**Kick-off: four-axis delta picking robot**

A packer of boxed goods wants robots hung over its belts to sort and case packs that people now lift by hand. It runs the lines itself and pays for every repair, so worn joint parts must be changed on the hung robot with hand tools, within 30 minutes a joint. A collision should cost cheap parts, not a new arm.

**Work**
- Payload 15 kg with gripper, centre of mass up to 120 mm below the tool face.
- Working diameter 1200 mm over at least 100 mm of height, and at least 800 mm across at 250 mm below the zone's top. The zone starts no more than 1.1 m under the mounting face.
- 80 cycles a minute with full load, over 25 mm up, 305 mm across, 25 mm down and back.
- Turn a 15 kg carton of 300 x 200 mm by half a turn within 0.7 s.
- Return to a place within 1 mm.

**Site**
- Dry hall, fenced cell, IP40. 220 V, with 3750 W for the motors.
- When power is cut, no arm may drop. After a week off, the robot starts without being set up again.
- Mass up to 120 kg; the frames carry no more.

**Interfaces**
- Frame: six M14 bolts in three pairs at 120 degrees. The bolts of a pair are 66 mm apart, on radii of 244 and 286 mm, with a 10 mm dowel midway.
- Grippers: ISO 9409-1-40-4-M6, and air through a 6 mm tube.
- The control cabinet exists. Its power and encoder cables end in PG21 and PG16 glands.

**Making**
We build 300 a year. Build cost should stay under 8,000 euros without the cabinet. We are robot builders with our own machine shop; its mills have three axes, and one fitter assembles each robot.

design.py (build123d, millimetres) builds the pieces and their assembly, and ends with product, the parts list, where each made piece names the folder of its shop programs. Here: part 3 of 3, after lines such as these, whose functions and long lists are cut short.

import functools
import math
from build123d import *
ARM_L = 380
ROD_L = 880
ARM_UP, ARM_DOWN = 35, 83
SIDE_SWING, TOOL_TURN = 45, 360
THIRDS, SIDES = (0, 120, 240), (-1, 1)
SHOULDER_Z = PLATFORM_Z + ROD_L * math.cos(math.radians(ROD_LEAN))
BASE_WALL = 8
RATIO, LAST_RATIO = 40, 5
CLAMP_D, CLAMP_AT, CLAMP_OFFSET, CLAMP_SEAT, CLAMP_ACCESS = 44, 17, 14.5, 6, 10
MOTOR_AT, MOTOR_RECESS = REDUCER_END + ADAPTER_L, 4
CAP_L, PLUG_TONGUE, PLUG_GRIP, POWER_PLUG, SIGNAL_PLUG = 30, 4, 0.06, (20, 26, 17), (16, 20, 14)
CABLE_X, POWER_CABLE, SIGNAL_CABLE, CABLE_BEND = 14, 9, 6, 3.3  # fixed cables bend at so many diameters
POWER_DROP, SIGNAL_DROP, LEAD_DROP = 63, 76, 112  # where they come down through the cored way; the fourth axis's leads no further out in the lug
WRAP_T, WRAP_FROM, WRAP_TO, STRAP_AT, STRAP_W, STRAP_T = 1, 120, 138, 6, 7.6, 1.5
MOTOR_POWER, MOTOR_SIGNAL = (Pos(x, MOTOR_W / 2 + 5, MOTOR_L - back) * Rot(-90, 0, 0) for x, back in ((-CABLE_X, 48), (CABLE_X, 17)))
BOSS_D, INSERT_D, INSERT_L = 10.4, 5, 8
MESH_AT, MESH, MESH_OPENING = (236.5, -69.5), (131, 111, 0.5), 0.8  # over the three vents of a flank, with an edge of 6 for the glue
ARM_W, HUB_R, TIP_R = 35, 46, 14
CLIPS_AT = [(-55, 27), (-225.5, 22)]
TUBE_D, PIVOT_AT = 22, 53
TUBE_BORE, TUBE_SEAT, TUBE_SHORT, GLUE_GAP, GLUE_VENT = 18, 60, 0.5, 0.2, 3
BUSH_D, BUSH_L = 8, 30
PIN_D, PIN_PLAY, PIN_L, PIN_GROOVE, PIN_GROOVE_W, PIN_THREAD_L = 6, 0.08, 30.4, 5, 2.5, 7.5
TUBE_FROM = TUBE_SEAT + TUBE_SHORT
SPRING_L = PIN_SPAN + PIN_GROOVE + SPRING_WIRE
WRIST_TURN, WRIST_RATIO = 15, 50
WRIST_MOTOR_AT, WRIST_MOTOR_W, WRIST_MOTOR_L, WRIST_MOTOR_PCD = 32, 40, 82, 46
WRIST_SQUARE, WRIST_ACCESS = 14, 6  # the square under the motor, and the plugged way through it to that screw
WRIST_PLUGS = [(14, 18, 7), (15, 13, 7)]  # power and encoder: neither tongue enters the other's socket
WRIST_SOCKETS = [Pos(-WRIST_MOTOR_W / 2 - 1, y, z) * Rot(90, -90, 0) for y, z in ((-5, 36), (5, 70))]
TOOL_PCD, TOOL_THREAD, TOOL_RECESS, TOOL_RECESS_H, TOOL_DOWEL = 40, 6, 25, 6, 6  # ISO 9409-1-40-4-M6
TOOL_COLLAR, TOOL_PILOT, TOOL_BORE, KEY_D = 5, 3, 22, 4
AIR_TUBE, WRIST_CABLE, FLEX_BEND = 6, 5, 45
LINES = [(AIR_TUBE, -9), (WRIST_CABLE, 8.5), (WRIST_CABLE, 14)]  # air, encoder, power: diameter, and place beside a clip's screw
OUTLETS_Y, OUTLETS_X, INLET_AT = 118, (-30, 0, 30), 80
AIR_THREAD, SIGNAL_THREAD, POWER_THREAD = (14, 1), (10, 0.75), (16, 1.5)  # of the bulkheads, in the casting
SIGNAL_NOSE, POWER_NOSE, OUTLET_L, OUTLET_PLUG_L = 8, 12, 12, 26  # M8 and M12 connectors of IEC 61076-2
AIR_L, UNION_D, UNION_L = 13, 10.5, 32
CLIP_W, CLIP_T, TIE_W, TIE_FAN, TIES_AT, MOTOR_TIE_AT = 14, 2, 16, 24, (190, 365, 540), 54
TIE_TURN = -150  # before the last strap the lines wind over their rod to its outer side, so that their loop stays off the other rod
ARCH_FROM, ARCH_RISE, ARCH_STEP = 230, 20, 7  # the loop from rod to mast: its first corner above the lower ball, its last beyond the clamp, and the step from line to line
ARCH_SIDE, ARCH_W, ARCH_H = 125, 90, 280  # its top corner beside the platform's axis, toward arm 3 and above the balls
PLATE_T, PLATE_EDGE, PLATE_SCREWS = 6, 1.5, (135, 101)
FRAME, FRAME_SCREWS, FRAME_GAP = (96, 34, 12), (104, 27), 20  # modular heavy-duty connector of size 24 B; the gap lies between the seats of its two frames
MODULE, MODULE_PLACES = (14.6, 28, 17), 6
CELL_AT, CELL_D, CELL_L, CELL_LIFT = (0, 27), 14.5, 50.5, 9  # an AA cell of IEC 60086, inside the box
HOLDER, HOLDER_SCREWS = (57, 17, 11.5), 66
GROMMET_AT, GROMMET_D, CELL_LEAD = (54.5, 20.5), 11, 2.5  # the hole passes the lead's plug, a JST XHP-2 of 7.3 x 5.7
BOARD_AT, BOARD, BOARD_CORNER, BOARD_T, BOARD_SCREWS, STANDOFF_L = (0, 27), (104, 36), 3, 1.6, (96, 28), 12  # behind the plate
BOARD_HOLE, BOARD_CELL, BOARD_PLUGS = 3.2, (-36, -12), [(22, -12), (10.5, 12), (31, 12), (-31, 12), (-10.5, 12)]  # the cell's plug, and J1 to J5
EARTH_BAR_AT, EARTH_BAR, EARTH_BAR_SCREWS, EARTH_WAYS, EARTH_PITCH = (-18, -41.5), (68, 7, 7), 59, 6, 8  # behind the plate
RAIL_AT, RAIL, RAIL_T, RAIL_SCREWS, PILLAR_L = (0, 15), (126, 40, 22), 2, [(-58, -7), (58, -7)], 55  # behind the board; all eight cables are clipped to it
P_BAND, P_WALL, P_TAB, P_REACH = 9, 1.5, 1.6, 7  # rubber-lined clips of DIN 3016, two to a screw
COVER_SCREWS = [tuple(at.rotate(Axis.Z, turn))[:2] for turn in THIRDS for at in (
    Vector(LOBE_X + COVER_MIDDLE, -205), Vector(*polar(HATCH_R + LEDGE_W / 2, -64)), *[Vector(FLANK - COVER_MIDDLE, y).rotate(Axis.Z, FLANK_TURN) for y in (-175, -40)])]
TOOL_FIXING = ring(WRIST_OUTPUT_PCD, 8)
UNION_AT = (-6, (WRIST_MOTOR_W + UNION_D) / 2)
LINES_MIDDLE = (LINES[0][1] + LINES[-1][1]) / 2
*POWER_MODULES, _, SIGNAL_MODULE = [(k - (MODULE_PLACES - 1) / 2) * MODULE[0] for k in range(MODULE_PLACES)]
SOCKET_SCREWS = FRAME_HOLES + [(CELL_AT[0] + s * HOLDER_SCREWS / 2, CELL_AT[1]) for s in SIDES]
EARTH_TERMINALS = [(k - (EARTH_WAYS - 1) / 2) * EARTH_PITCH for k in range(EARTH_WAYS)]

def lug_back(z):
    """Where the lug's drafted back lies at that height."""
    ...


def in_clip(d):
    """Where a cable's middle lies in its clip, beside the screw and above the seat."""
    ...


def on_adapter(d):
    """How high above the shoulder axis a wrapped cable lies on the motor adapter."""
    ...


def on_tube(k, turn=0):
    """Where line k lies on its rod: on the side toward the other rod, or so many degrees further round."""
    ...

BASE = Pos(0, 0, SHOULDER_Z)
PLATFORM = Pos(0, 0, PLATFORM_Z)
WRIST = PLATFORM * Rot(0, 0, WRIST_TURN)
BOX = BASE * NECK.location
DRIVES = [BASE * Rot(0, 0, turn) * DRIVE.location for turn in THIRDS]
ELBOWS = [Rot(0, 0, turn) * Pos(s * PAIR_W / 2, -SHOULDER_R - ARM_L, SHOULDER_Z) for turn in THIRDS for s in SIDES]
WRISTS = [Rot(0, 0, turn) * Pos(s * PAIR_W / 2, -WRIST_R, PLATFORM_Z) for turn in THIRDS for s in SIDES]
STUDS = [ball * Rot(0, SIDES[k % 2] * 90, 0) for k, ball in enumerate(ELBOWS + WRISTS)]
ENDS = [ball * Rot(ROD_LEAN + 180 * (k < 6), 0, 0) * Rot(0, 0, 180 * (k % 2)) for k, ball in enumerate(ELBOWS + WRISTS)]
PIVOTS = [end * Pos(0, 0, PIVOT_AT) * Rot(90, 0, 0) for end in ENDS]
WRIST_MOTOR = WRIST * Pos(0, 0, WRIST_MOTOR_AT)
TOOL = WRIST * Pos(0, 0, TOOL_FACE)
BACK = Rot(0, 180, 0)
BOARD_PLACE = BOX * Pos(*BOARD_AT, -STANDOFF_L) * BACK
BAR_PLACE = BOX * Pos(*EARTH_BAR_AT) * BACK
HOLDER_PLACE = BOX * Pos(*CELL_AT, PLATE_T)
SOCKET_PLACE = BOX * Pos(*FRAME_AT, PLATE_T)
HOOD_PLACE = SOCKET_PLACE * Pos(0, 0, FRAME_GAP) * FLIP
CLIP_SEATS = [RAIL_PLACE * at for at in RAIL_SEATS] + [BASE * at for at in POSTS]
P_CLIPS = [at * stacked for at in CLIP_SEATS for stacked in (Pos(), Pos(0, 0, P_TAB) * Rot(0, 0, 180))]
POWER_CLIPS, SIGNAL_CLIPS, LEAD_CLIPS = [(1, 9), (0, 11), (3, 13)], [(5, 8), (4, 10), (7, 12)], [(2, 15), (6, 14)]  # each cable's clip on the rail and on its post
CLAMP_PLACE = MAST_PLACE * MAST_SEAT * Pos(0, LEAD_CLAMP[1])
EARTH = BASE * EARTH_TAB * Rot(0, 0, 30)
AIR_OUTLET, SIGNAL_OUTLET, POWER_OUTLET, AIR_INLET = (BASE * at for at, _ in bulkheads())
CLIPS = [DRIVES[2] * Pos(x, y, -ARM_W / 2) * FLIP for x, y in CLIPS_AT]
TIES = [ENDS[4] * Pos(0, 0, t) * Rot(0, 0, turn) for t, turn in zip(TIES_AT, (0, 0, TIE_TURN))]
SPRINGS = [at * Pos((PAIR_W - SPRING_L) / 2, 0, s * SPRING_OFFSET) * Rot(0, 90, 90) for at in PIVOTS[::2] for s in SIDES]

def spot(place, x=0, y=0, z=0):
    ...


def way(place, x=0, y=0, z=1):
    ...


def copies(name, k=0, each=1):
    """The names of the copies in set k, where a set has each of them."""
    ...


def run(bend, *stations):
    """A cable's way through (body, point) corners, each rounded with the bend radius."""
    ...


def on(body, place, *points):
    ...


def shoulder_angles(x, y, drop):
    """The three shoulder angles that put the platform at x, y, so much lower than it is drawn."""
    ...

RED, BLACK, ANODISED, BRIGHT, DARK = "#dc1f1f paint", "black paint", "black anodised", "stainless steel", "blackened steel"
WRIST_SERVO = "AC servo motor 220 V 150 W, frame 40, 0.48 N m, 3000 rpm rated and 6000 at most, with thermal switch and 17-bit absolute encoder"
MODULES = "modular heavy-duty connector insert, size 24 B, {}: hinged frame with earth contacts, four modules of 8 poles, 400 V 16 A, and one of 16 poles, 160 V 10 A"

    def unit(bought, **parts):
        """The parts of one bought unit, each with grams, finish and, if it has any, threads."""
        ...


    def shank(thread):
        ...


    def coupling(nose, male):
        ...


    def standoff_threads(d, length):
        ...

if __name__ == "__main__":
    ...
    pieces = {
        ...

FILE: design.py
        **unit(WRIST_SERVO, Wrist_motor=(145, BLACK), Wrist_stator=(230, "copper"), Wrist_rotor=(100, "steel"), Wrist_encoder=(20, "green plastic"), Wrist_motor_bearing=(12, "chrome")),

        **unit(MODULES.format("pins"), Socket_frame=(70, "zinc steel"), Power_socket=(18, "grey plastic"), Encoder_socket=(16, "grey plastic")),
        **unit(MODULES.format("sockets"), Hood_frame=(70, "zinc steel"), Hood_power_module=(22, "grey plastic"), Hood_encoder_module=(20, "grey plastic")),
        **unit("servo power and brake plug, keyed, 6 poles, 250 V 20 A", Power_plug=(18, "black plastic")),
        **unit("servo encoder plug, keyed, 7 poles", Encoder_plug=(10, "black plastic")),
        **unit("miniature servo power plug, keyed, 4 poles, 250 V 6 A", Wrist_power_plug=(5, "black plastic")),
        **unit("miniature servo encoder plug, keyed, 7 poles", Wrist_encoder_plug=(3, "black plastic")),
        **unit("M12 bulkhead socket, S-coded, 3 poles and earth, 630 V 12 A", Lug_power_socket=(22, "nickel", shank(POWER_THREAD) + coupling(POWER_NOSE, False))),
        **unit("M8 bulkhead socket, A-coded, 6 poles, shielded", Lug_encoder_socket=(9, "nickel", shank(SIGNAL_THREAD) + coupling(SIGNAL_NOSE, False))),
        **unit("M12 moulded plug, S-coded, 3 poles and earth, 630 V 12 A", Lug_power_plug=(14, "black plastic", coupling(POWER_NOSE, True))),
        **unit("M8 moulded plug, A-coded, 6 poles, shielded", Lug_encoder_plug=(6, "black plastic", coupling(SIGNAL_NOSE, True))),
        **unit(f"push-in bulkhead union for air tube {AIR_TUBE}, 10 bar", Air_bulkhead=(22, "nickel", shank(AIR_THREAD))),
        **unit(f"push-in union for air tube {AIR_TUBE}, 10 bar", Air_union=(4, "black plastic")),
        **unit("primary lithium cell ER14505, AA, 3.6 V 2.4 Ah", Encoder_cell=(18, "violet plastic")),
        **unit("holder for an AA cell, with spring contacts and a plugged lead", Cell_holder=(6, "black plastic")),
        **unit(f"brass earth bar, {EARTH_WAYS} screw terminals for 0.5 to 4 mm2", Earth_bar=(26, "brass")),
        **unit(f"hexagon standoff M3 x {STANDOFF_L}, male and female", Standoff=(2.4, "brass", standoff_threads(3, STANDOFF_L))),
        **unit(f"steel hexagon standoff M5 x {PILLAR_L}, male and female", Rail_pillar=(23, "zinc steel", standoff_threads(5, PILLAR_L))),
        **{f"{name} clip": {"bought": f"rubber-lined steel P-clip DIN 3016, band {P_BAND}, for a cable of {d}", "grams": grams, "finish": "zinc steel"}
           for name, d, grams in (("Power", POWER_CABLE, 4), ("Encoder", SIGNAL_CABLE, 3), ("Lead", WRIST_CABLE, 3))},
        **{f"{name} wrap": {"bought": f"polyethylene spiral wrap for a cable of {d}", "material": "HDPE", "grams": grams, "finish": "black plastic", "flexible": True}
           for name, d, grams in (("Power", POWER_CABLE, 3.5), ("Encoder", SIGNAL_CABLE, 2.5))},
        **unit("ring terminal M5 for 1.5 mm2", Earth_lug=(2, "tin")),
        **unit("toothed lock washer DIN 6798 A 5.3", Earth_washer=(0.3, "zinc steel")),
        "Blanking plug": {"bought": f"nitrile rubber pull plug for a hole of {CLAMP_ACCESS}", "material": "rubber", "grams": 1, "finish": "black rubber"},
        "Wrist blanking plug": {"bought": f"nitrile rubber plug with a head, for a hole of {WRIST_ACCESS}", "material": "rubber", "grams": 0.3, "finish": "black rubber"},
        "Rod tube": {"bought": f"carbon fibre tube {TUBE_D} x {TUBE_BORE} x {ROD_L - 2 * TUBE_FROM:g}", "material": "carbon fibre", "grams": 148, "finish": "#26282b paint"},
        "Pivot bush": {"bought": f"plain bearing tube {PIN_D} x {BUSH_D}, cut to {BUSH_L}", "material": "acetal (POM)", "grams": 1, "finish": "black plastic"},
        "Grommet": {"bought": f"slit rubber grommet for a hole of {GROMMET_D} and a lead of {CELL_LEAD}", "material": "rubber", "grams": 1, "finish": "black rubber"},
        "Cable clip": {"bought": "saddle clip with rounded mouths for three lines of 5 to 6", "material": "PA6", "grams": 1.5, "finish": "black plastic"},
        "Lead clamp": {"bought": "half of a block clamp with rounded mouths for three lines of 5 to 6", "material": "PA6", "grams": 2.3, "finish": "black plastic"},
        "Pod strap": {"bought": f"cable tie {STRAP_W} x 450, heat stabilised", "material": "PA6", "grams": 5, "finish": "black plastic", "flexible": True},
        "Cable tie": {"bought": f"hook-and-loop cable strap {TIE_W} x 150", "material": "PA6", "grams": 1.5, "finish": "black plastic", "flexible": True},
        "Motor tie": {"bought": "cable tie 3.6 x 200", "material": "PA6", "grams": 1, "finish": "black plastic", "flexible": True},
        "O-ring": {"bought": "ORING 66x2"},
        "Insert": {"bought": f"INSERT M4x{INSERT_L}"},
        **{f"{side} mesh": {"bought": f"stainless steel wire cloth, openings {MESH_OPENING}, wire 0.25, cut to 132 x 114", "grams": 11, "finish": BRIGHT} for side in ("Left", "Right")},
        "Hub dowel": {"bought": "ISO2338 6x16"},
        "Flange dowel": {"bought": f"ISO2338 {KEY_D}x10"},
        **{f"{name} nut": {"bought": "ISO10511 M4", "finish": finish} for name, finish in (("Rail", BRIGHT), ("Mast", DARK))},
        "Cover screw": {"bought": "ISO7380 M4x8", "finish": BRIGHT},
        "Plate screw": {"bought": "ISO10642 M4x16", "finish": DARK},
        **{f"{name} screw": {"bought": f"ISO4762 {size}", "finish": finish} for name, size, finish in (
            ("Board", "M3x8", BRIGHT), ("Earth", "M5x8", BRIGHT), ("Earth bar", "M4x12", BRIGHT), ("Socket", "M3x8", BRIGHT), ("Box", "M4x12", DARK), ("Clamp", "M5x16", DARK), ("Reducer", "M5x20", DARK),
            ("Adapter", "M5x25", DARK), ("Motor", "M6x20", DARK), ("Seam", "M4x10", BRIGHT), ("Pod", "M4x10", BRIGHT), ("Hub", "M6x40", DARK), ("Yoke", "M3x8", BRIGHT),
            ("Wrist", "M4x12", DARK), ("Wrist clamp", "M3x10", DARK), ("Wrist motor", "M4x12", DARK), ("Flange", "M4x12", DARK), ("Clip", "M4x10", DARK),
            ("Hood", "M3x8", BRIGHT), ("Rail", "M5x10", BRIGHT), ("Rail clip", "M4x12", BRIGHT), ("Post", "M4x10", BRIGHT), ("Mast", "M4x10", DARK), ("Lead clamp", "M4x20", DARK))},
    }

    RODS = [f"rod {k // 2 + 1}{'ab'[k % 2]}" for k in range(6)]
    BRIDGES = [f"{place} yokes {n}" for place in ("upper", "lower") for n in (1, 2, 3)]
    WRIST_CASE = ["Wrist housing-1", "Wrist bearing-1"]
    WRIST_LEADS = ["Wrist power plug-1", "Wrist encoder plug-1"]
    WRIST_FRAME = ["Wrist motor-1", "Wrist stator-1", "Wrist encoder-1", *copies("Wrist motor bearing", 0, 2)]
    bodies, joints, couples, drives, joins = {"frame": ["Base-1"]}, [], [], [], []
    # The controller ends each shoulder's travel; there is no stop. The ratings are the motor's torque times the ratio, less 6% (30% in the strain wave reducer); the peak is the reducer's limit
    # Ball studs (15 N m) and the screws of drives and moving links go in with thread locker, which is not listed
    for k in range(3):
        n, axis = k + 1, {"at": spot(DRIVES[k]), "axis": way(DRIVES[k])}
        bodies[f"arm {n}"] = [f"Upper arm-{n}", f"Reducer output-{n}", f"Hub dowel-{n}", *copies("Output planet", k, 3), *copies("Hub screw", k, 7), *copies("Ball stud", k, 2)]
        bodies[f"carrier {n}"] = [f"Reducer carrier-{n}", *copies("Input planet", k, 3)]
        bodies[f"rotor {n}"] = [f"Motor rotor-{n}", f"Reducer input-{n}", f"Clamp screw-{n}"]
        joints += [{"name": f"shoulder {n}", "type": "hinge", "on": "frame", "moves": f"arm {n}", **axis, "range": [-ARM_UP, ARM_DOWN]},
                   {"name": f"carrier {n}", "type": "hinge", "on": "frame", "moves": f"carrier {n}", **axis},
                   {"name": f"rotor {n}", "type": "hinge", "on": "frame", "moves": f"rotor {n}", **axis}]
        couples += [{"follows": f"carrier {n}", "drive": f"shoulder {n}", "ratio": LAST_RATIO, "between": [f"Reducer carrier-{n}", f"Output planet-{3 * k + 1}"], "unit": True},
                    {"follows": f"rotor {n}", "drive": f"carrier {n}", "ratio": RATIO / LAST_RATIO, "between": [f"Reducer input-{n}", f"Input planet-{3 * k + 1}"], "unit": True}]
        drives += [{"joint": f"shoulder {n}", "by": [f"Motor stator-{n}", f"Motor rotor-{n}"], "rated": 150, "peak": 400, "speed": 450, "brake": True}]
        joins += [[f"Reducer input-{n}", f"Motor rotor-{n}", "clamp"], [f"Hub dowel-{n}", f"Upper arm-{n}", "press"], [f"Power plug-{n}", f"Motor housing-{n}", "press"], [f"Encoder plug-{n}", f"Encoder cap-{n}", "press"],
                  [f"Blanking plug-{n}", f"Motor adapter-{n}", "press"], *[[insert, f"Upper shell-{n}", "press"] for insert in copies("Insert", k, 5)],
                  *[[f"{side} mesh-{n}", f"Lower shell-{n}", "glue"] for side in ("Left", "Right")],
                  *[[f"Pod strap-{n}", f"{name}-{n}", "tie"] for name in ("Motor adapter", "Power wrap", "Encoder wrap")]]
    bodies["arm 3"] += copies("Cable clip", 0, 2) + copies("Clip screw", 0, 2)
    bodies["platform"] = ["Platform-1", *copies("Ball stud", 1, 6), *WRIST_CASE, *WRIST_FRAME, *copies("Wrist screw", 0, 6), *copies("Wrist motor screw", 0, 4), *WRIST_LEADS,
                          "Wrist blanking plug-1", "Motor tie-1", "Air union-1", "Lead mast-1", *copies("Mast screw", 0, 2), *copies("Lead clamp", 0, 2), "Lead clamp screw-1", "Mast nut-1"]
    joints += [{"name": "elbow 1a", "type": "ball", "on": "arm 1", "moves": RODS[0], "at": spot(ELBOWS[0]), "axis": way(ENDS[0]),
                "range": {"tilt": [-SIDE_SWING - 10, SIDE_SWING + 10], "lean": [-45, 100], "turn": [-SIDE_SWING, SIDE_SWING]}}]
    for k, rod in enumerate(RODS):
        bodies[rod] = [f"Rod tube-{k + 1}", *[f"{name}-{n}" for name in ("Rod end", "Cup liner", "Pivot bush") for n in (k + 1, k + 7)]]
        joints += [{"name": f"wrist {rod[4:]}", "type": "ball", "on": "platform" if k else rod, "moves": rod if k else "platform", "at": spot(WRISTS[k]), "axis": way(ENDS[k]),
                    "range": {"tilt": [-SIDE_SWING, SIDE_SWING], "lean": [-SIDE_SWING, SIDE_SWING], "turn": [-30, 30]}}]
    loops = [{"type": "ball", "between": [rod, f"arm {k // 2 + 1}"], "at": spot(ELBOWS[k]), "axis": way(STUDS[k])} for k, rod in enumerate(RODS) if k]
    bodies[RODS[4]] += copies("Cable tie", 0, len(TIES))
    # Each yoke turns on its own rod. Two springs pull two yokes into line, and the cups onto their balls with 150 N; the parallelogram keeps the pivots
    # equally far apart, so yokes and springs are listed as one body, which is pinned to the second rod at both ends of its bush
    for k, bridge in enumerate(BRIDGES):
        a, b = 2 * k, 2 * k + 1
        bodies[bridge] = copies("Yoke pin", k, 4) + copies("Spring link", k, 4) + copies("Yoke screw", k, 8) + copies("Spring", k, 2)
        joints += [{"name": bridge, "type": "hinge", "on": RODS[a % 6], "moves": bridge, "at": spot(PIVOTS[a]), "axis": way(PIVOTS[a]), "range": [-SIDE_SWING, SIDE_SWING]}]
        loops += [{"between": [bridge, RODS[b % 6]], "at": spot(PIVOTS[b], z=s * (BUSH_L / 2 - 3)), "axis": way(PIVOTS[b])} for s in SIDES]
    # All rods are bonded in one jig, and cure there: its two parallel plugs enter the liners' seats, and set their distance to 0.05 and their direction.
    # The tube ends short of both floors, and the air leaves by the pivot holes
    for k in range(len(ENDS)):
        n = k + 1
        joins += [[f"Rod end-{n}", f"Rod tube-{k % 6 + 1}", "glue"], [f"Cup liner-{n}", f"Rod end-{n}", "press"], [f"Pivot bush-{n}", f"Rod end-{n}", "press"]]
    bodies["tool"] = ["Tool flange-1", "Wrist output-1", "Wrist flexspline-1", "Flange dowel-1", *copies("Flange screw", 0, len(TOOL_FIXING))]
    bodies["wrist rotor"] = ["Wrist rotor-1", "Wrist input-1", "Wrist clamp screw-1"]
    joints += [{"name": "tool", "type": "hinge", "on": "platform", "moves": "tool", "at": spot(TOOL), "axis": [0, 0, 1], "range": [-TOOL_TURN, TOOL_TURN]},
               {"name": "wrist rotor", "type": "hinge", "on": "platform", "moves": "wrist rotor", "at": spot(WRIST_MOTOR), "axis": [0, 0, 1]}]
    couples += [{"follows": "wrist rotor", "drive": "tool", "ratio": -WRIST_RATIO, "between": ["Wrist input-1", "Wrist flexspline-1"], "unit": True}]
    drives += [{"joint": "tool", "by": ["Wrist stator-1", "Wrist rotor-1"], "rated": 16, "peak": 34, "speed": 720, "brake": False}]
    joins += [["Wrist input-1", "Wrist rotor-1", "clamp"], ["Flange dowel-1", "Tool flange-1", "press"], ["Grommet-1", "Box plate-1", "press"], ["Encoder cell-1", "Cell holder-1", "snap"],
              *[[name, "Wrist motor-1", "press"] for name in WRIST_LEADS], *[[name, "Rod tube-5", "tie"] for name in copies("Cable tie", 0, len(TIES))],
              ["Motor tie-1", "Wrist motor-1", "tie"], ["Motor tie-1", "Air union-1", "tie"], ["Wrist blanking plug-1", "Wrist housing-1", "press"]]

    def put(names, direction, travel):
        return {"put": [names] if isinstance(names, str) else names, "from": list(direction), "travel": travel}

    def group(name, first, *steps):
        return {"group": name, "steps": [{"put": [first]}, *steps]}

    def rod_group(k):
        """Both ends are bonded on before anything is pressed or screwed into them."""
        steps = [put(f"Rod end-{e + 1}", way(ENDS[e], z=-1), 30) for e in (k, k + 6)]
        for e in (k, k + 6):
            n, front, back = e + 1, way(PIVOTS[e]), way(PIVOTS[e], z=-1)
            pins, links, screws = copies("Yoke pin", e, 2), copies("Spring link", e, 2), copies("Yoke screw", e, 4)
            steps += [put(f"Cup liner-{n}", way(ENDS[e], 1, 0, 0), 20), put(f"Pivot bush-{n}", front, 35), put(pins[0], front, 35),
                      put(links[0], front, 10), put(screws[0], front, 15), put(pins[1], back, 10), put(screws[1], front, 15), put(links[1], back, 10), put(screws[2:], back, 15)]
        return group(RODS[k], f"Rod tube-{k + 1}", *steps)

    def filled_frame(name, place, frame_name, power_name, signal_name):
        """The modules are laid into their frame one by one."""
        return group(name, frame_name, *[put(copy, way(place, z=-1), 35) for copy in (*copies(power_name, 0, len(POWER_MODULES)), signal_name)])

    def clip_pairs(seats, screw_name):
        """The pairs of clips on these seats, each with its screw."""
        names = {k: f"{name} clip-{n}" for name, table in (("Power", POWER_CLIPS), ("Encoder", SIGNAL_CLIPS), ("Lead", LEAD_CLIPS)) for n, k in enumerate(sum(table, ()), 1)}
        return [put(name, way(CLIP_SEATS[k]), 15) for n, k in enumerate(seats, 1) for name in (names[2 * k], names[2 * k + 1], f"{screw_name}-{n}")]

    ABOVE, BELOW = (0, 0, 1), (0, 0, -1)
    order = [{"put": ["Base-1"]}, put(["Lug power socket-1", "Lug encoder socket-1", "Air bulkhead-2"], way(AIR_OUTLET), 20), put("Air bulkhead-1", way(AIR_INLET), 20)]
    for k, at in enumerate(DRIVES):
        n, out, back = k + 1, way(at), way(at, z=-1)
        gear = [f"{name}-{n}" for name in ("Reducer housing", "Reducer output", "Reducer carrier", "Reducer input", "Input bearing", "Output seal")]
        order += [put(gear + copies("Output planet", k, 3) + copies("Input planet", k, 3) + copies("Output bearing", k, 2), out, 80),
                  put(copies("Reducer screw", k, 8), out, 60),
                  group(f"adapter {n}", f"Motor adapter-{n}", put(f"O-ring-{n}", back, 10)), put(f"@adapter {n}", out, 45), put(copies("Adapter screw", k, 4), out, 45),
                  group(f"arm {n}", f"Upper arm-{n}", put(f"Hub dowel-{n}", out, 20), put(f"Ball stud-{2 * k + 1}", back, 24), put(f"Ball stud-{2 * k + 2}", out, 24)),
                  put(f"@arm {n}", back, 30), put(copies("Hub screw", k, 7), back, 50)]
    for k, at in enumerate(DRIVES):
        n, out = k + 1, way(at)
        servo = [f"{name}-{n}" for name in ("Motor housing", "Motor stator", "Motor rotor", "Motor brake", "Motor encoder", "Encoder cap", "Motor front bearing", "Motor rear bearing")]
        order += [put(servo, out, 45), put(copies("Motor screw", k, 4), out, 30), put(f"Clamp screw-{n}", BELOW, 60), put(f"Blanking plug-{n}", BELOW, 20),
                  put([f"Power plug-{n}", f"Encoder plug-{n}"], ABOVE, 10)]
    FRONT, REAR = way(BOX), way(BOX, z=-1)
    order += [put("Earth lug-1", ABOVE, 30), put("Earth washer-1", ABOVE, 30), put("Earth screw-1", ABOVE, 30),
              group("plate", "Box plate-1", filled_frame("sockets", SOCKET_PLACE, "Socket frame-1", "Power socket", "Encoder socket-1"), put("@sockets", FRONT, 30),
                    put("Cell holder-1", FRONT, 30), put("Grommet-1", FRONT, 30), put(copies("Socket screw", 0, len(SOCKET_SCREWS)), FRONT, 30),
                    put(copies("Standoff", 0, 4), REAR, 15), put(copies("Rail pillar", 0, 2), REAR, 15), put("Encoder board-1", REAR, 50), put(copies("Board screw", 0, 4), REAR, 15),
                    put("Earth bar-1", REAR, 15), put(copies("Earth bar screw", 0, 2), REAR, 20),
                    put("Cable rail-1", REAR, 15), put(copies("Rail screw", 0, 2), REAR, 30), *clip_pairs(range(4), "Rail clip screw"),
                    *[put(f"Rail nut-{k + 1}", way(CLIP_SEATS[k], z=-1), 10) for k in range(4)]),
              put("@plate", FRONT, 90), put(copies("Plate screw", 0, 4), FRONT, 25), *clip_pairs(range(4, 8), "Post screw"),
              {"put": copies("Power wrap", 0, 3) + copies("Encoder wrap", 0, 3), "in_place": "wound"}, {"put": copies("Pod strap", 0, 3), "in_place": "tied"},
              put("Encoder cell-1", FRONT, 20),
              group("hood", "Connector box-1", filled_frame("plug", HOOD_PLACE, "Hood frame-1", "Hood power module", "Hood encoder module-1"), put("@plug", REAR, 45),
                    put(copies("Hood screw", 0, 4), REAR, 30)),
              put("@hood", FRONT, 40), put(copies("Box screw", 0, 4), FRONT, 100),
              put("Top cover-1", ABOVE, 20), put(copies("Cover screw", 0, len(COVER_SCREWS)), ABOVE, 20)]
    order += [group("platform", "Platform-1", *[put(f"Ball stud-{k + 1}", way(STUDS[k]), 24) for k in range(6, 12)],
                    put(WRIST_CASE + ["Wrist output-1", "Wrist flexspline-1", "Wrist input-1"], ABOVE, 40), put(copies("Wrist screw", 0, 6), ABOVE, 45),
                    put(WRIST_FRAME + ["Wrist rotor-1"], ABOVE, 30), put(copies("Wrist motor screw", 0, 4), ABOVE, 95), put("Wrist clamp screw-1", way(WRIST, 0, -1, 0), 35),
                    put("Wrist blanking plug-1", way(WRIST, 0, -1, 0), 10),
                    put(WRIST_LEADS, way(WRIST, -1, 0, 0), 10), put("Air union-1", way(WRIST, 0, 1, 0), 15), {"put": ["Motor tie-1"], "in_place": "tied"},
                    put("Lead mast-1", ABOVE, 15), put(copies("Mast screw", 0, 2), ABOVE, 15),
                    group("flange", "Tool flange-1", put("Flange dowel-1", ABOVE, 15)), put("@flange", BELOW, 15), put(copies("Flange screw", 0, len(TOOL_FIXING)), BELOW, 45))]
    # The zeroing pins hold the arms level, and a stand holds the platform and the rods. The cups are laid on their balls unsprung;
    # then a spring puller lifts each spring's second hook over its pin, 4 past its fitted length and with about 105 N
    for k, rod in enumerate(RODS):
        order += [rod_group(k), put(f"@{rod}", way(STUDS[k]), 30)] + [put("@platform", way(STUDS[k], z=-1), 30)] * (k == 0)
    INWARD = way(CLAMP_PLACE, 0, 1, 0)
    order += [*[put(copies("Spring", k, 2), way(ENDS[2 * k]), 15) for k in range(len(BRIDGES))],
              put("Lead clamp-1", INWARD, 15), put("Lead clamp-2", INWARD, 15), put("Lead clamp screw-1", way(CLAMP_PLACE, 0, -1, 0), 25), put("Mast nut-1", INWARD, 10),
              put(["Lug power plug-1", "Lug encoder plug-1"], way(AIR_OUTLET), 15), put(copies("Cable clip", 0, 2), way(CLIPS[0]), 15), put(copies("Clip screw", 0, 2), way(CLIPS[0]), 15),
              {"put": copies("Cable tie", 0, len(TIES)), "in_place": "tied"}]
    for k, at in enumerate(DRIVES):
        n, out, ears = k + 1, way(at), copies("Pod screw", k, 4)
        order += [group(f"upper shell {n}", f"Upper shell-{n}", put(copies("Insert", k, 5), BELOW, 15)), put(f"@upper shell {n}", out, 285), put(ears[:2], out, 15),
                  group(f"lower shell {n}", f"Lower shell-{n}", put(f"Left mesh-{n}", ABOVE, 130), put(f"Right mesh-{n}", ABOVE, 130)),
                  put(f"@lower shell {n}", BELOW, 100), put(ears[2:], out, 15), put(copies("Seam screw", k, 5), BELOW, 100)]

    # Supplies, all from the cabinet, which is left out. It holds the fuses, the four drivers, the brake outputs, and the two-channel relay with which
    # stop buttons and the guard's doors cut the drivers' 220 V and drop the brakes:
    #   drivers 1 to 3, 220 V, 6 A rated and 16 A peak: a power socket each, 4 x 1.5 mm2 in the cable of 9, power plug of motors 1 to 3
    #   brakes 1 to 3, 24 V, 0.5 A each: the same socket, 2 x 0.5 mm2 in the same cable
    #   driver 4, 220 V, 1.6 A rated and 4.5 A peak: the fourth power socket, 4 x 0.5 mm2 in a cable of 5, M12 socket on lug 3, high-flex lead, wrist power plug
    #   encoders 1 to 4, 5 V, 0.1 A each, and their data pairs, which also report the thermal switches: encoder socket, J1, board, J2 to J5, encoder plugs;
    #     the fourth through the M8 socket on lug 3 and a high-flex lead
    #   encoder backup, 3.6 V, under 0.1 mA: the cell in the connector box, its lead, the board, the same cables; a capacitor there bridges 25 minutes without the cell
    #   earth: the leading contacts of the two frames, 1.5 mm2, earth bar; from the bar, each on a terminal of its own, the four motors' cores and a bond to the lug in the base;
    #     plate, box and top cover lie on bare faces
    # The cabinet's two cables, which are left out with their glands, end in the box for good: the glands hold their sheaths, and their cores are crimped into the hood's
    # modules on the bench. The box is pushed onto the sockets as one plug, and its four screws hold it; no wire is undone to install the robot or to change the cables.
    # Air or vacuum for the gripper, from a valve on the frame, 7 bar at most: inlet on lug 3, tube 6 x 4, outlet, flexing tube, union on the platform
    LOBES = [BASE * Rot(0, 0, turn) for turn in THIRDS]
    # Between its two clips each cable makes a detour, which lets the box plate be drawn out by 120 with everything plugged.
    # For each motor: the lane and level on which its power cable leaves the neck, and the corners after it; its encoder cable runs a layer higher
    DETOURS, LAYER = [((98, 179), [(98, 25, 145), (5, 25, 140)]), ((45, 207), [(45, -150, 207), (-100, -70, 195), (-90, 35, 195)]),
                      ((126, 179), [(126, 65, 179)]), ((112, 181), [(112, 35, 181)])], 15
    MOTOR_SOCKETS = [POWER_MODULES[k] for k in (1, 0, 3, 2)]

    def behind(x):
        return SOCKET_PLACE * Pos(x, 0, -MODULE[2]) * BACK

    def on_board(at):
        return BOARD_PLACE * Pos(*at, BOARD_T)

    def clipped(k, d):
        """The middle of a cable in clip k."""
        x, z = in_clip(d)
        return (P_CLIPS[k] * Pos(x, 0, z)).position

    def to_post(start, motor, signal, clips, d):
        """From a terminal behind the box plate through its clip on the rail, round the middle of the base, and through its clip on a post."""
        ((lane, level), detour), rail, post = DETOURS[motor], *[clipped(k, d) for k in clips]
        ahead, onward = Vector(REAR), Vector(way(LOBES[min(motor, 2)], 0, -1, 0))
        turn = rail + ahead * (lane - rail.X) / ahead.X
        return [*on("frame", start, (0, 0, 0), (0, 0, 12)), *[("frame", rail + ahead * s) for s in (-18, 18)],
                *on("frame", BASE, *[(x, y, z + signal * LAYER) for x, y, z in [(lane, turn.Y, level), *detour]]), *[("frame", post + onward * s) for s in (-45, 15)]]

    def to_motor(start, k, signal, clips, d, socket, size, drop):
        x, level = socket.position.X, clipped(clips[1], d).Z - SHOULDER_Z
        return to_post(start, k, signal, clips, d) + on("frame", DRIVES[k], (x, level, drop), (x, on_adapter(d), drop), (x, on_adapter(d), MOTOR_AT + socket.position.Z - size[1] / 2))

    def to_outlet(start, signal, outlet, x):
        _, level, drop = (DRIVES[2].inverse() * Pos(clipped(LEAD_CLIPS[signal][1], WRIST_CABLE))).position
        drop = min(drop, LEAD_DROP)
        return to_post(start, 3, signal, LEAD_CLIPS[signal], WRIST_CABLE) + on("frame", DRIVES[2], (x, level, drop)) + on("frame", outlet, (0, 0, lug_back(OUTLETS_Y) - drop), (0, 0, -BASE_WALL - 2))

    def bridge(start, end, depth):
        """A bow between two terminals that face the same way."""
        return on("frame", start, (0, 0, 0), (0, 0, depth)) + on("frame", end, (0, 0, depth - (end.position - start.position).dot(Vector(way(start)))), (0, 0, 0))

    def from_bar(k, depth):
        return on("frame", BAR_PLACE * Pos(EARTH_TERMINALS[k], 0, EARTH_BAR[2] / 2), (0, 0, 0), (0, 12, 0), (0, 12, depth))

    def flexing(k, outlet, start, end):
        """Line k from lug 3 to the platform, with a wide loop at shoulder and elbow and an arch from the rod to the mast; end is where it stops beside the motor."""
        (d, o), (x, y), (u, v), step = LINES[k], on_tube(k), on_tube(k, TIE_TURN), (1 - k) * ARCH_STEP
        wound = [(*on_tube(k, TIE_TURN * n / 10), TIES_AT[1] + TIE_W + (TIES_AT[2] - TIES_AT[1] - 2 * TIE_W) * n / 10) for n in range(11)]
        side, (first, second) = -(ARM_W + d) / 2, [(a, b - o) for a, b in CLIPS_AT]
        loops = [*on("frame", outlet, (0, 0, start), (0, 0, 150 + o)),
                 *on("arm 3", DRIVES[2], (20, first[1], -124 - o), (20, first[1], side), (first[0] - 45, first[1], side), (second[0] + 45, second[1], side),
                     (second[0] - 45, second[1], side), (-ARM_L - 70, 72 - o, o - 50)),
                 *on(RODS[4], ENDS[4], (o + 25, 105 - o, 60), (x, y, TIES_AT[0] - 32 + y / 2), *wound, (u, v, ROD_L - ARCH_FROM + 2 * v)),
                 *on(RODS[4], PLATFORM * Rot(0, 0, THIRDS[2]), (-ARCH_SIDE, -ARCH_W, ARCH_H + step), (o - LINES_MIDDLE, step / 2, ARCH_H + step)),
                 *on("platform", CLAMP_PLACE, (o, 0, ARCH_RISE), (o, 0, 0))]
        fixed = [*on("platform", CLAMP_PLACE, (o, 0, 0), (o, 0, -12)), *on("platform", WRIST_MOTOR, (end.X, end.Y, WRIST_MOTOR_L), tuple(end))]
        return run(FLEX_BEND, *loops) + run(3 * d, *fixed)[1:]

    POWER, SIGNAL, LEAD_START = (POWER_CABLE, MOTOR_POWER, POWER_PLUG, POWER_DROP), (SIGNAL_CABLE, MOTOR_SIGNAL, SIGNAL_PLUG, SIGNAL_DROP), OUTLET_L + OUTLET_PLUG_L
    looms = [
        *[(POWER_CABLE, to_motor(behind(MOTOR_SOCKETS[k]), k, 0, POWER_CLIPS[k], *POWER)) for k in range(3)],
        *[(SIGNAL_CABLE, to_motor(on_board(BOARD_PLUGS[k + 1]), k, 1, SIGNAL_CLIPS[k], *SIGNAL)) for k in range(3)],
        (WRIST_CABLE, to_outlet(behind(MOTOR_SOCKETS[3]), 0, POWER_OUTLET, OUTLETS_X[2])),
        (WRIST_CABLE, to_outlet(on_board(BOARD_PLUGS[4]), 1, SIGNAL_OUTLET, OUTLETS_X[1])),
        (SIGNAL_CABLE, bridge(behind(SIGNAL_MODULE) * Pos(0, 6), on_board(BOARD_PLUGS[0]), 34)),
        (CELL_LEAD, on("frame", HOLDER_PLACE, (HOLDER[0] / 2, 0, CELL_LIFT), (HOLDER[0] / 2 + 10, 0, CELL_LIFT)) + on("frame", BOX * Pos(*GROMMET_AT), (0, 0, PLATE_T + CELL_LIFT + 2))
         + bridge(BOX * Pos(*GROMMET_AT) * BACK, on_board(BOARD_CELL), 36)[1:]),
    ]
    # The earth bar's cores: one from the sockets' frame, the four that leave the motor cables' sheaths behind it, and the bond to the base
    earths = [from_bar(EARTH_WAYS - 1, 21) + on("frame", SOCKET_PLACE * Pos(2 - FRAME[0] / 2, 0, -FRAME[2]) * BACK, (0, 0, 18.5), (0, 0, 0))]
    earths += [from_bar(EARTH_WAYS - 2 - k, 18) + on("frame", behind(x), (0, 0, 10)) for k, x in enumerate(POWER_MODULES)]
    earths += [from_bar(0, 75) + on("frame", BASE, (145, -165, 185), (135, 10, 225)) + on("frame", EARTH, (0, 70, 0), (0, 35, 2.25), (0, 14.5, 2.25))]
    cables = [{"d": d, "finish": "black rubber", "through": run(CABLE_BEND * d, *stations)} for d, stations in looms]
    cables += [{"d": 2.5, "finish": "#9bbf2a plastic", "through": run(8, *stations)} for stations in earths]
    cables += [{"d": WRIST_CABLE, "finish": "black rubber", "through": flexing(k, outlet, LEAD_START, socket.position + Vector(-size[2] / 2, 0, size[1] / 2))}
               for k, outlet, socket, size in zip((2, 1), (POWER_OUTLET, SIGNAL_OUTLET), WRIST_SOCKETS, WRIST_PLUGS)]
    cables += [{"d": AIR_TUBE, "finish": "black plastic", "through": through} for through in (
        run(20, *on("frame", AIR_INLET, (0, 0, -AIR_L)), *on("frame", AIR_OUTLET, (0, 0, lug_back(OUTLETS_Y) - INLET_AT), (0, 0, -AIR_L))),
        flexing(0, AIR_OUTLET, AIR_L, Vector(*UNION_AT, MOTOR_TIE_AT + UNION_L / 2)))]

    PICK, PLACE, LIFT = (-360, -160), (360, 160), 110
    product = {
        "name": "Four-axis delta picking robot, 1200 mm, 15 kg",
        "yearly": 300,
        "pieces": pieces,
        "bodies": bodies,
        "joins": joins,
        "joints": joints,
        "loops": loops,
        "couples": couples,
        "drives": drives,
        "springs": [{"copy": f"Spring-{k + 1}", "from": [BRIDGES[k // 2], spot(at)], "to": [BRIDGES[k // 2], spot(at, z=SPRING_L)]} for k, at in enumerate(SPRINGS)],
        "tools": [{"on": "Tool flange-1", "at": spot(TOOL), "payload_kg": 15}],
        "cables": cables,
        "order": order,
        "show": [{"move": {**shoulder_angles(*PICK, LIFT), "tool": -180}, "seconds": 1},
                 {"move": shoulder_angles(*PICK, 2 * LIFT), "seconds": 0.6},
                 {"move": shoulder_angles(*PICK, LIFT), "seconds": 0.6},
                 {"move": {**shoulder_angles(*PLACE, LIFT), "tool": 190}, "seconds": 1.4},
                 {"move": shoulder_angles(*PLACE, 2 * LIFT), "seconds": 0.6},
                 {"move": shoulder_angles(*PLACE, LIFT), "seconds": 0.6},
                 {"move": {**shoulder_angles(0, 0, 0), "tool": 0}, "seconds": 1.2}],
        "stands": False,
        "mounted": ["Base-1"],
        "spec": {"grams": 105000, "volts": 220, "watts": 3750, "ip": 40, "mates": [["Tool flange-1", f"PCD {TOOL_PCD}"]]},
    }
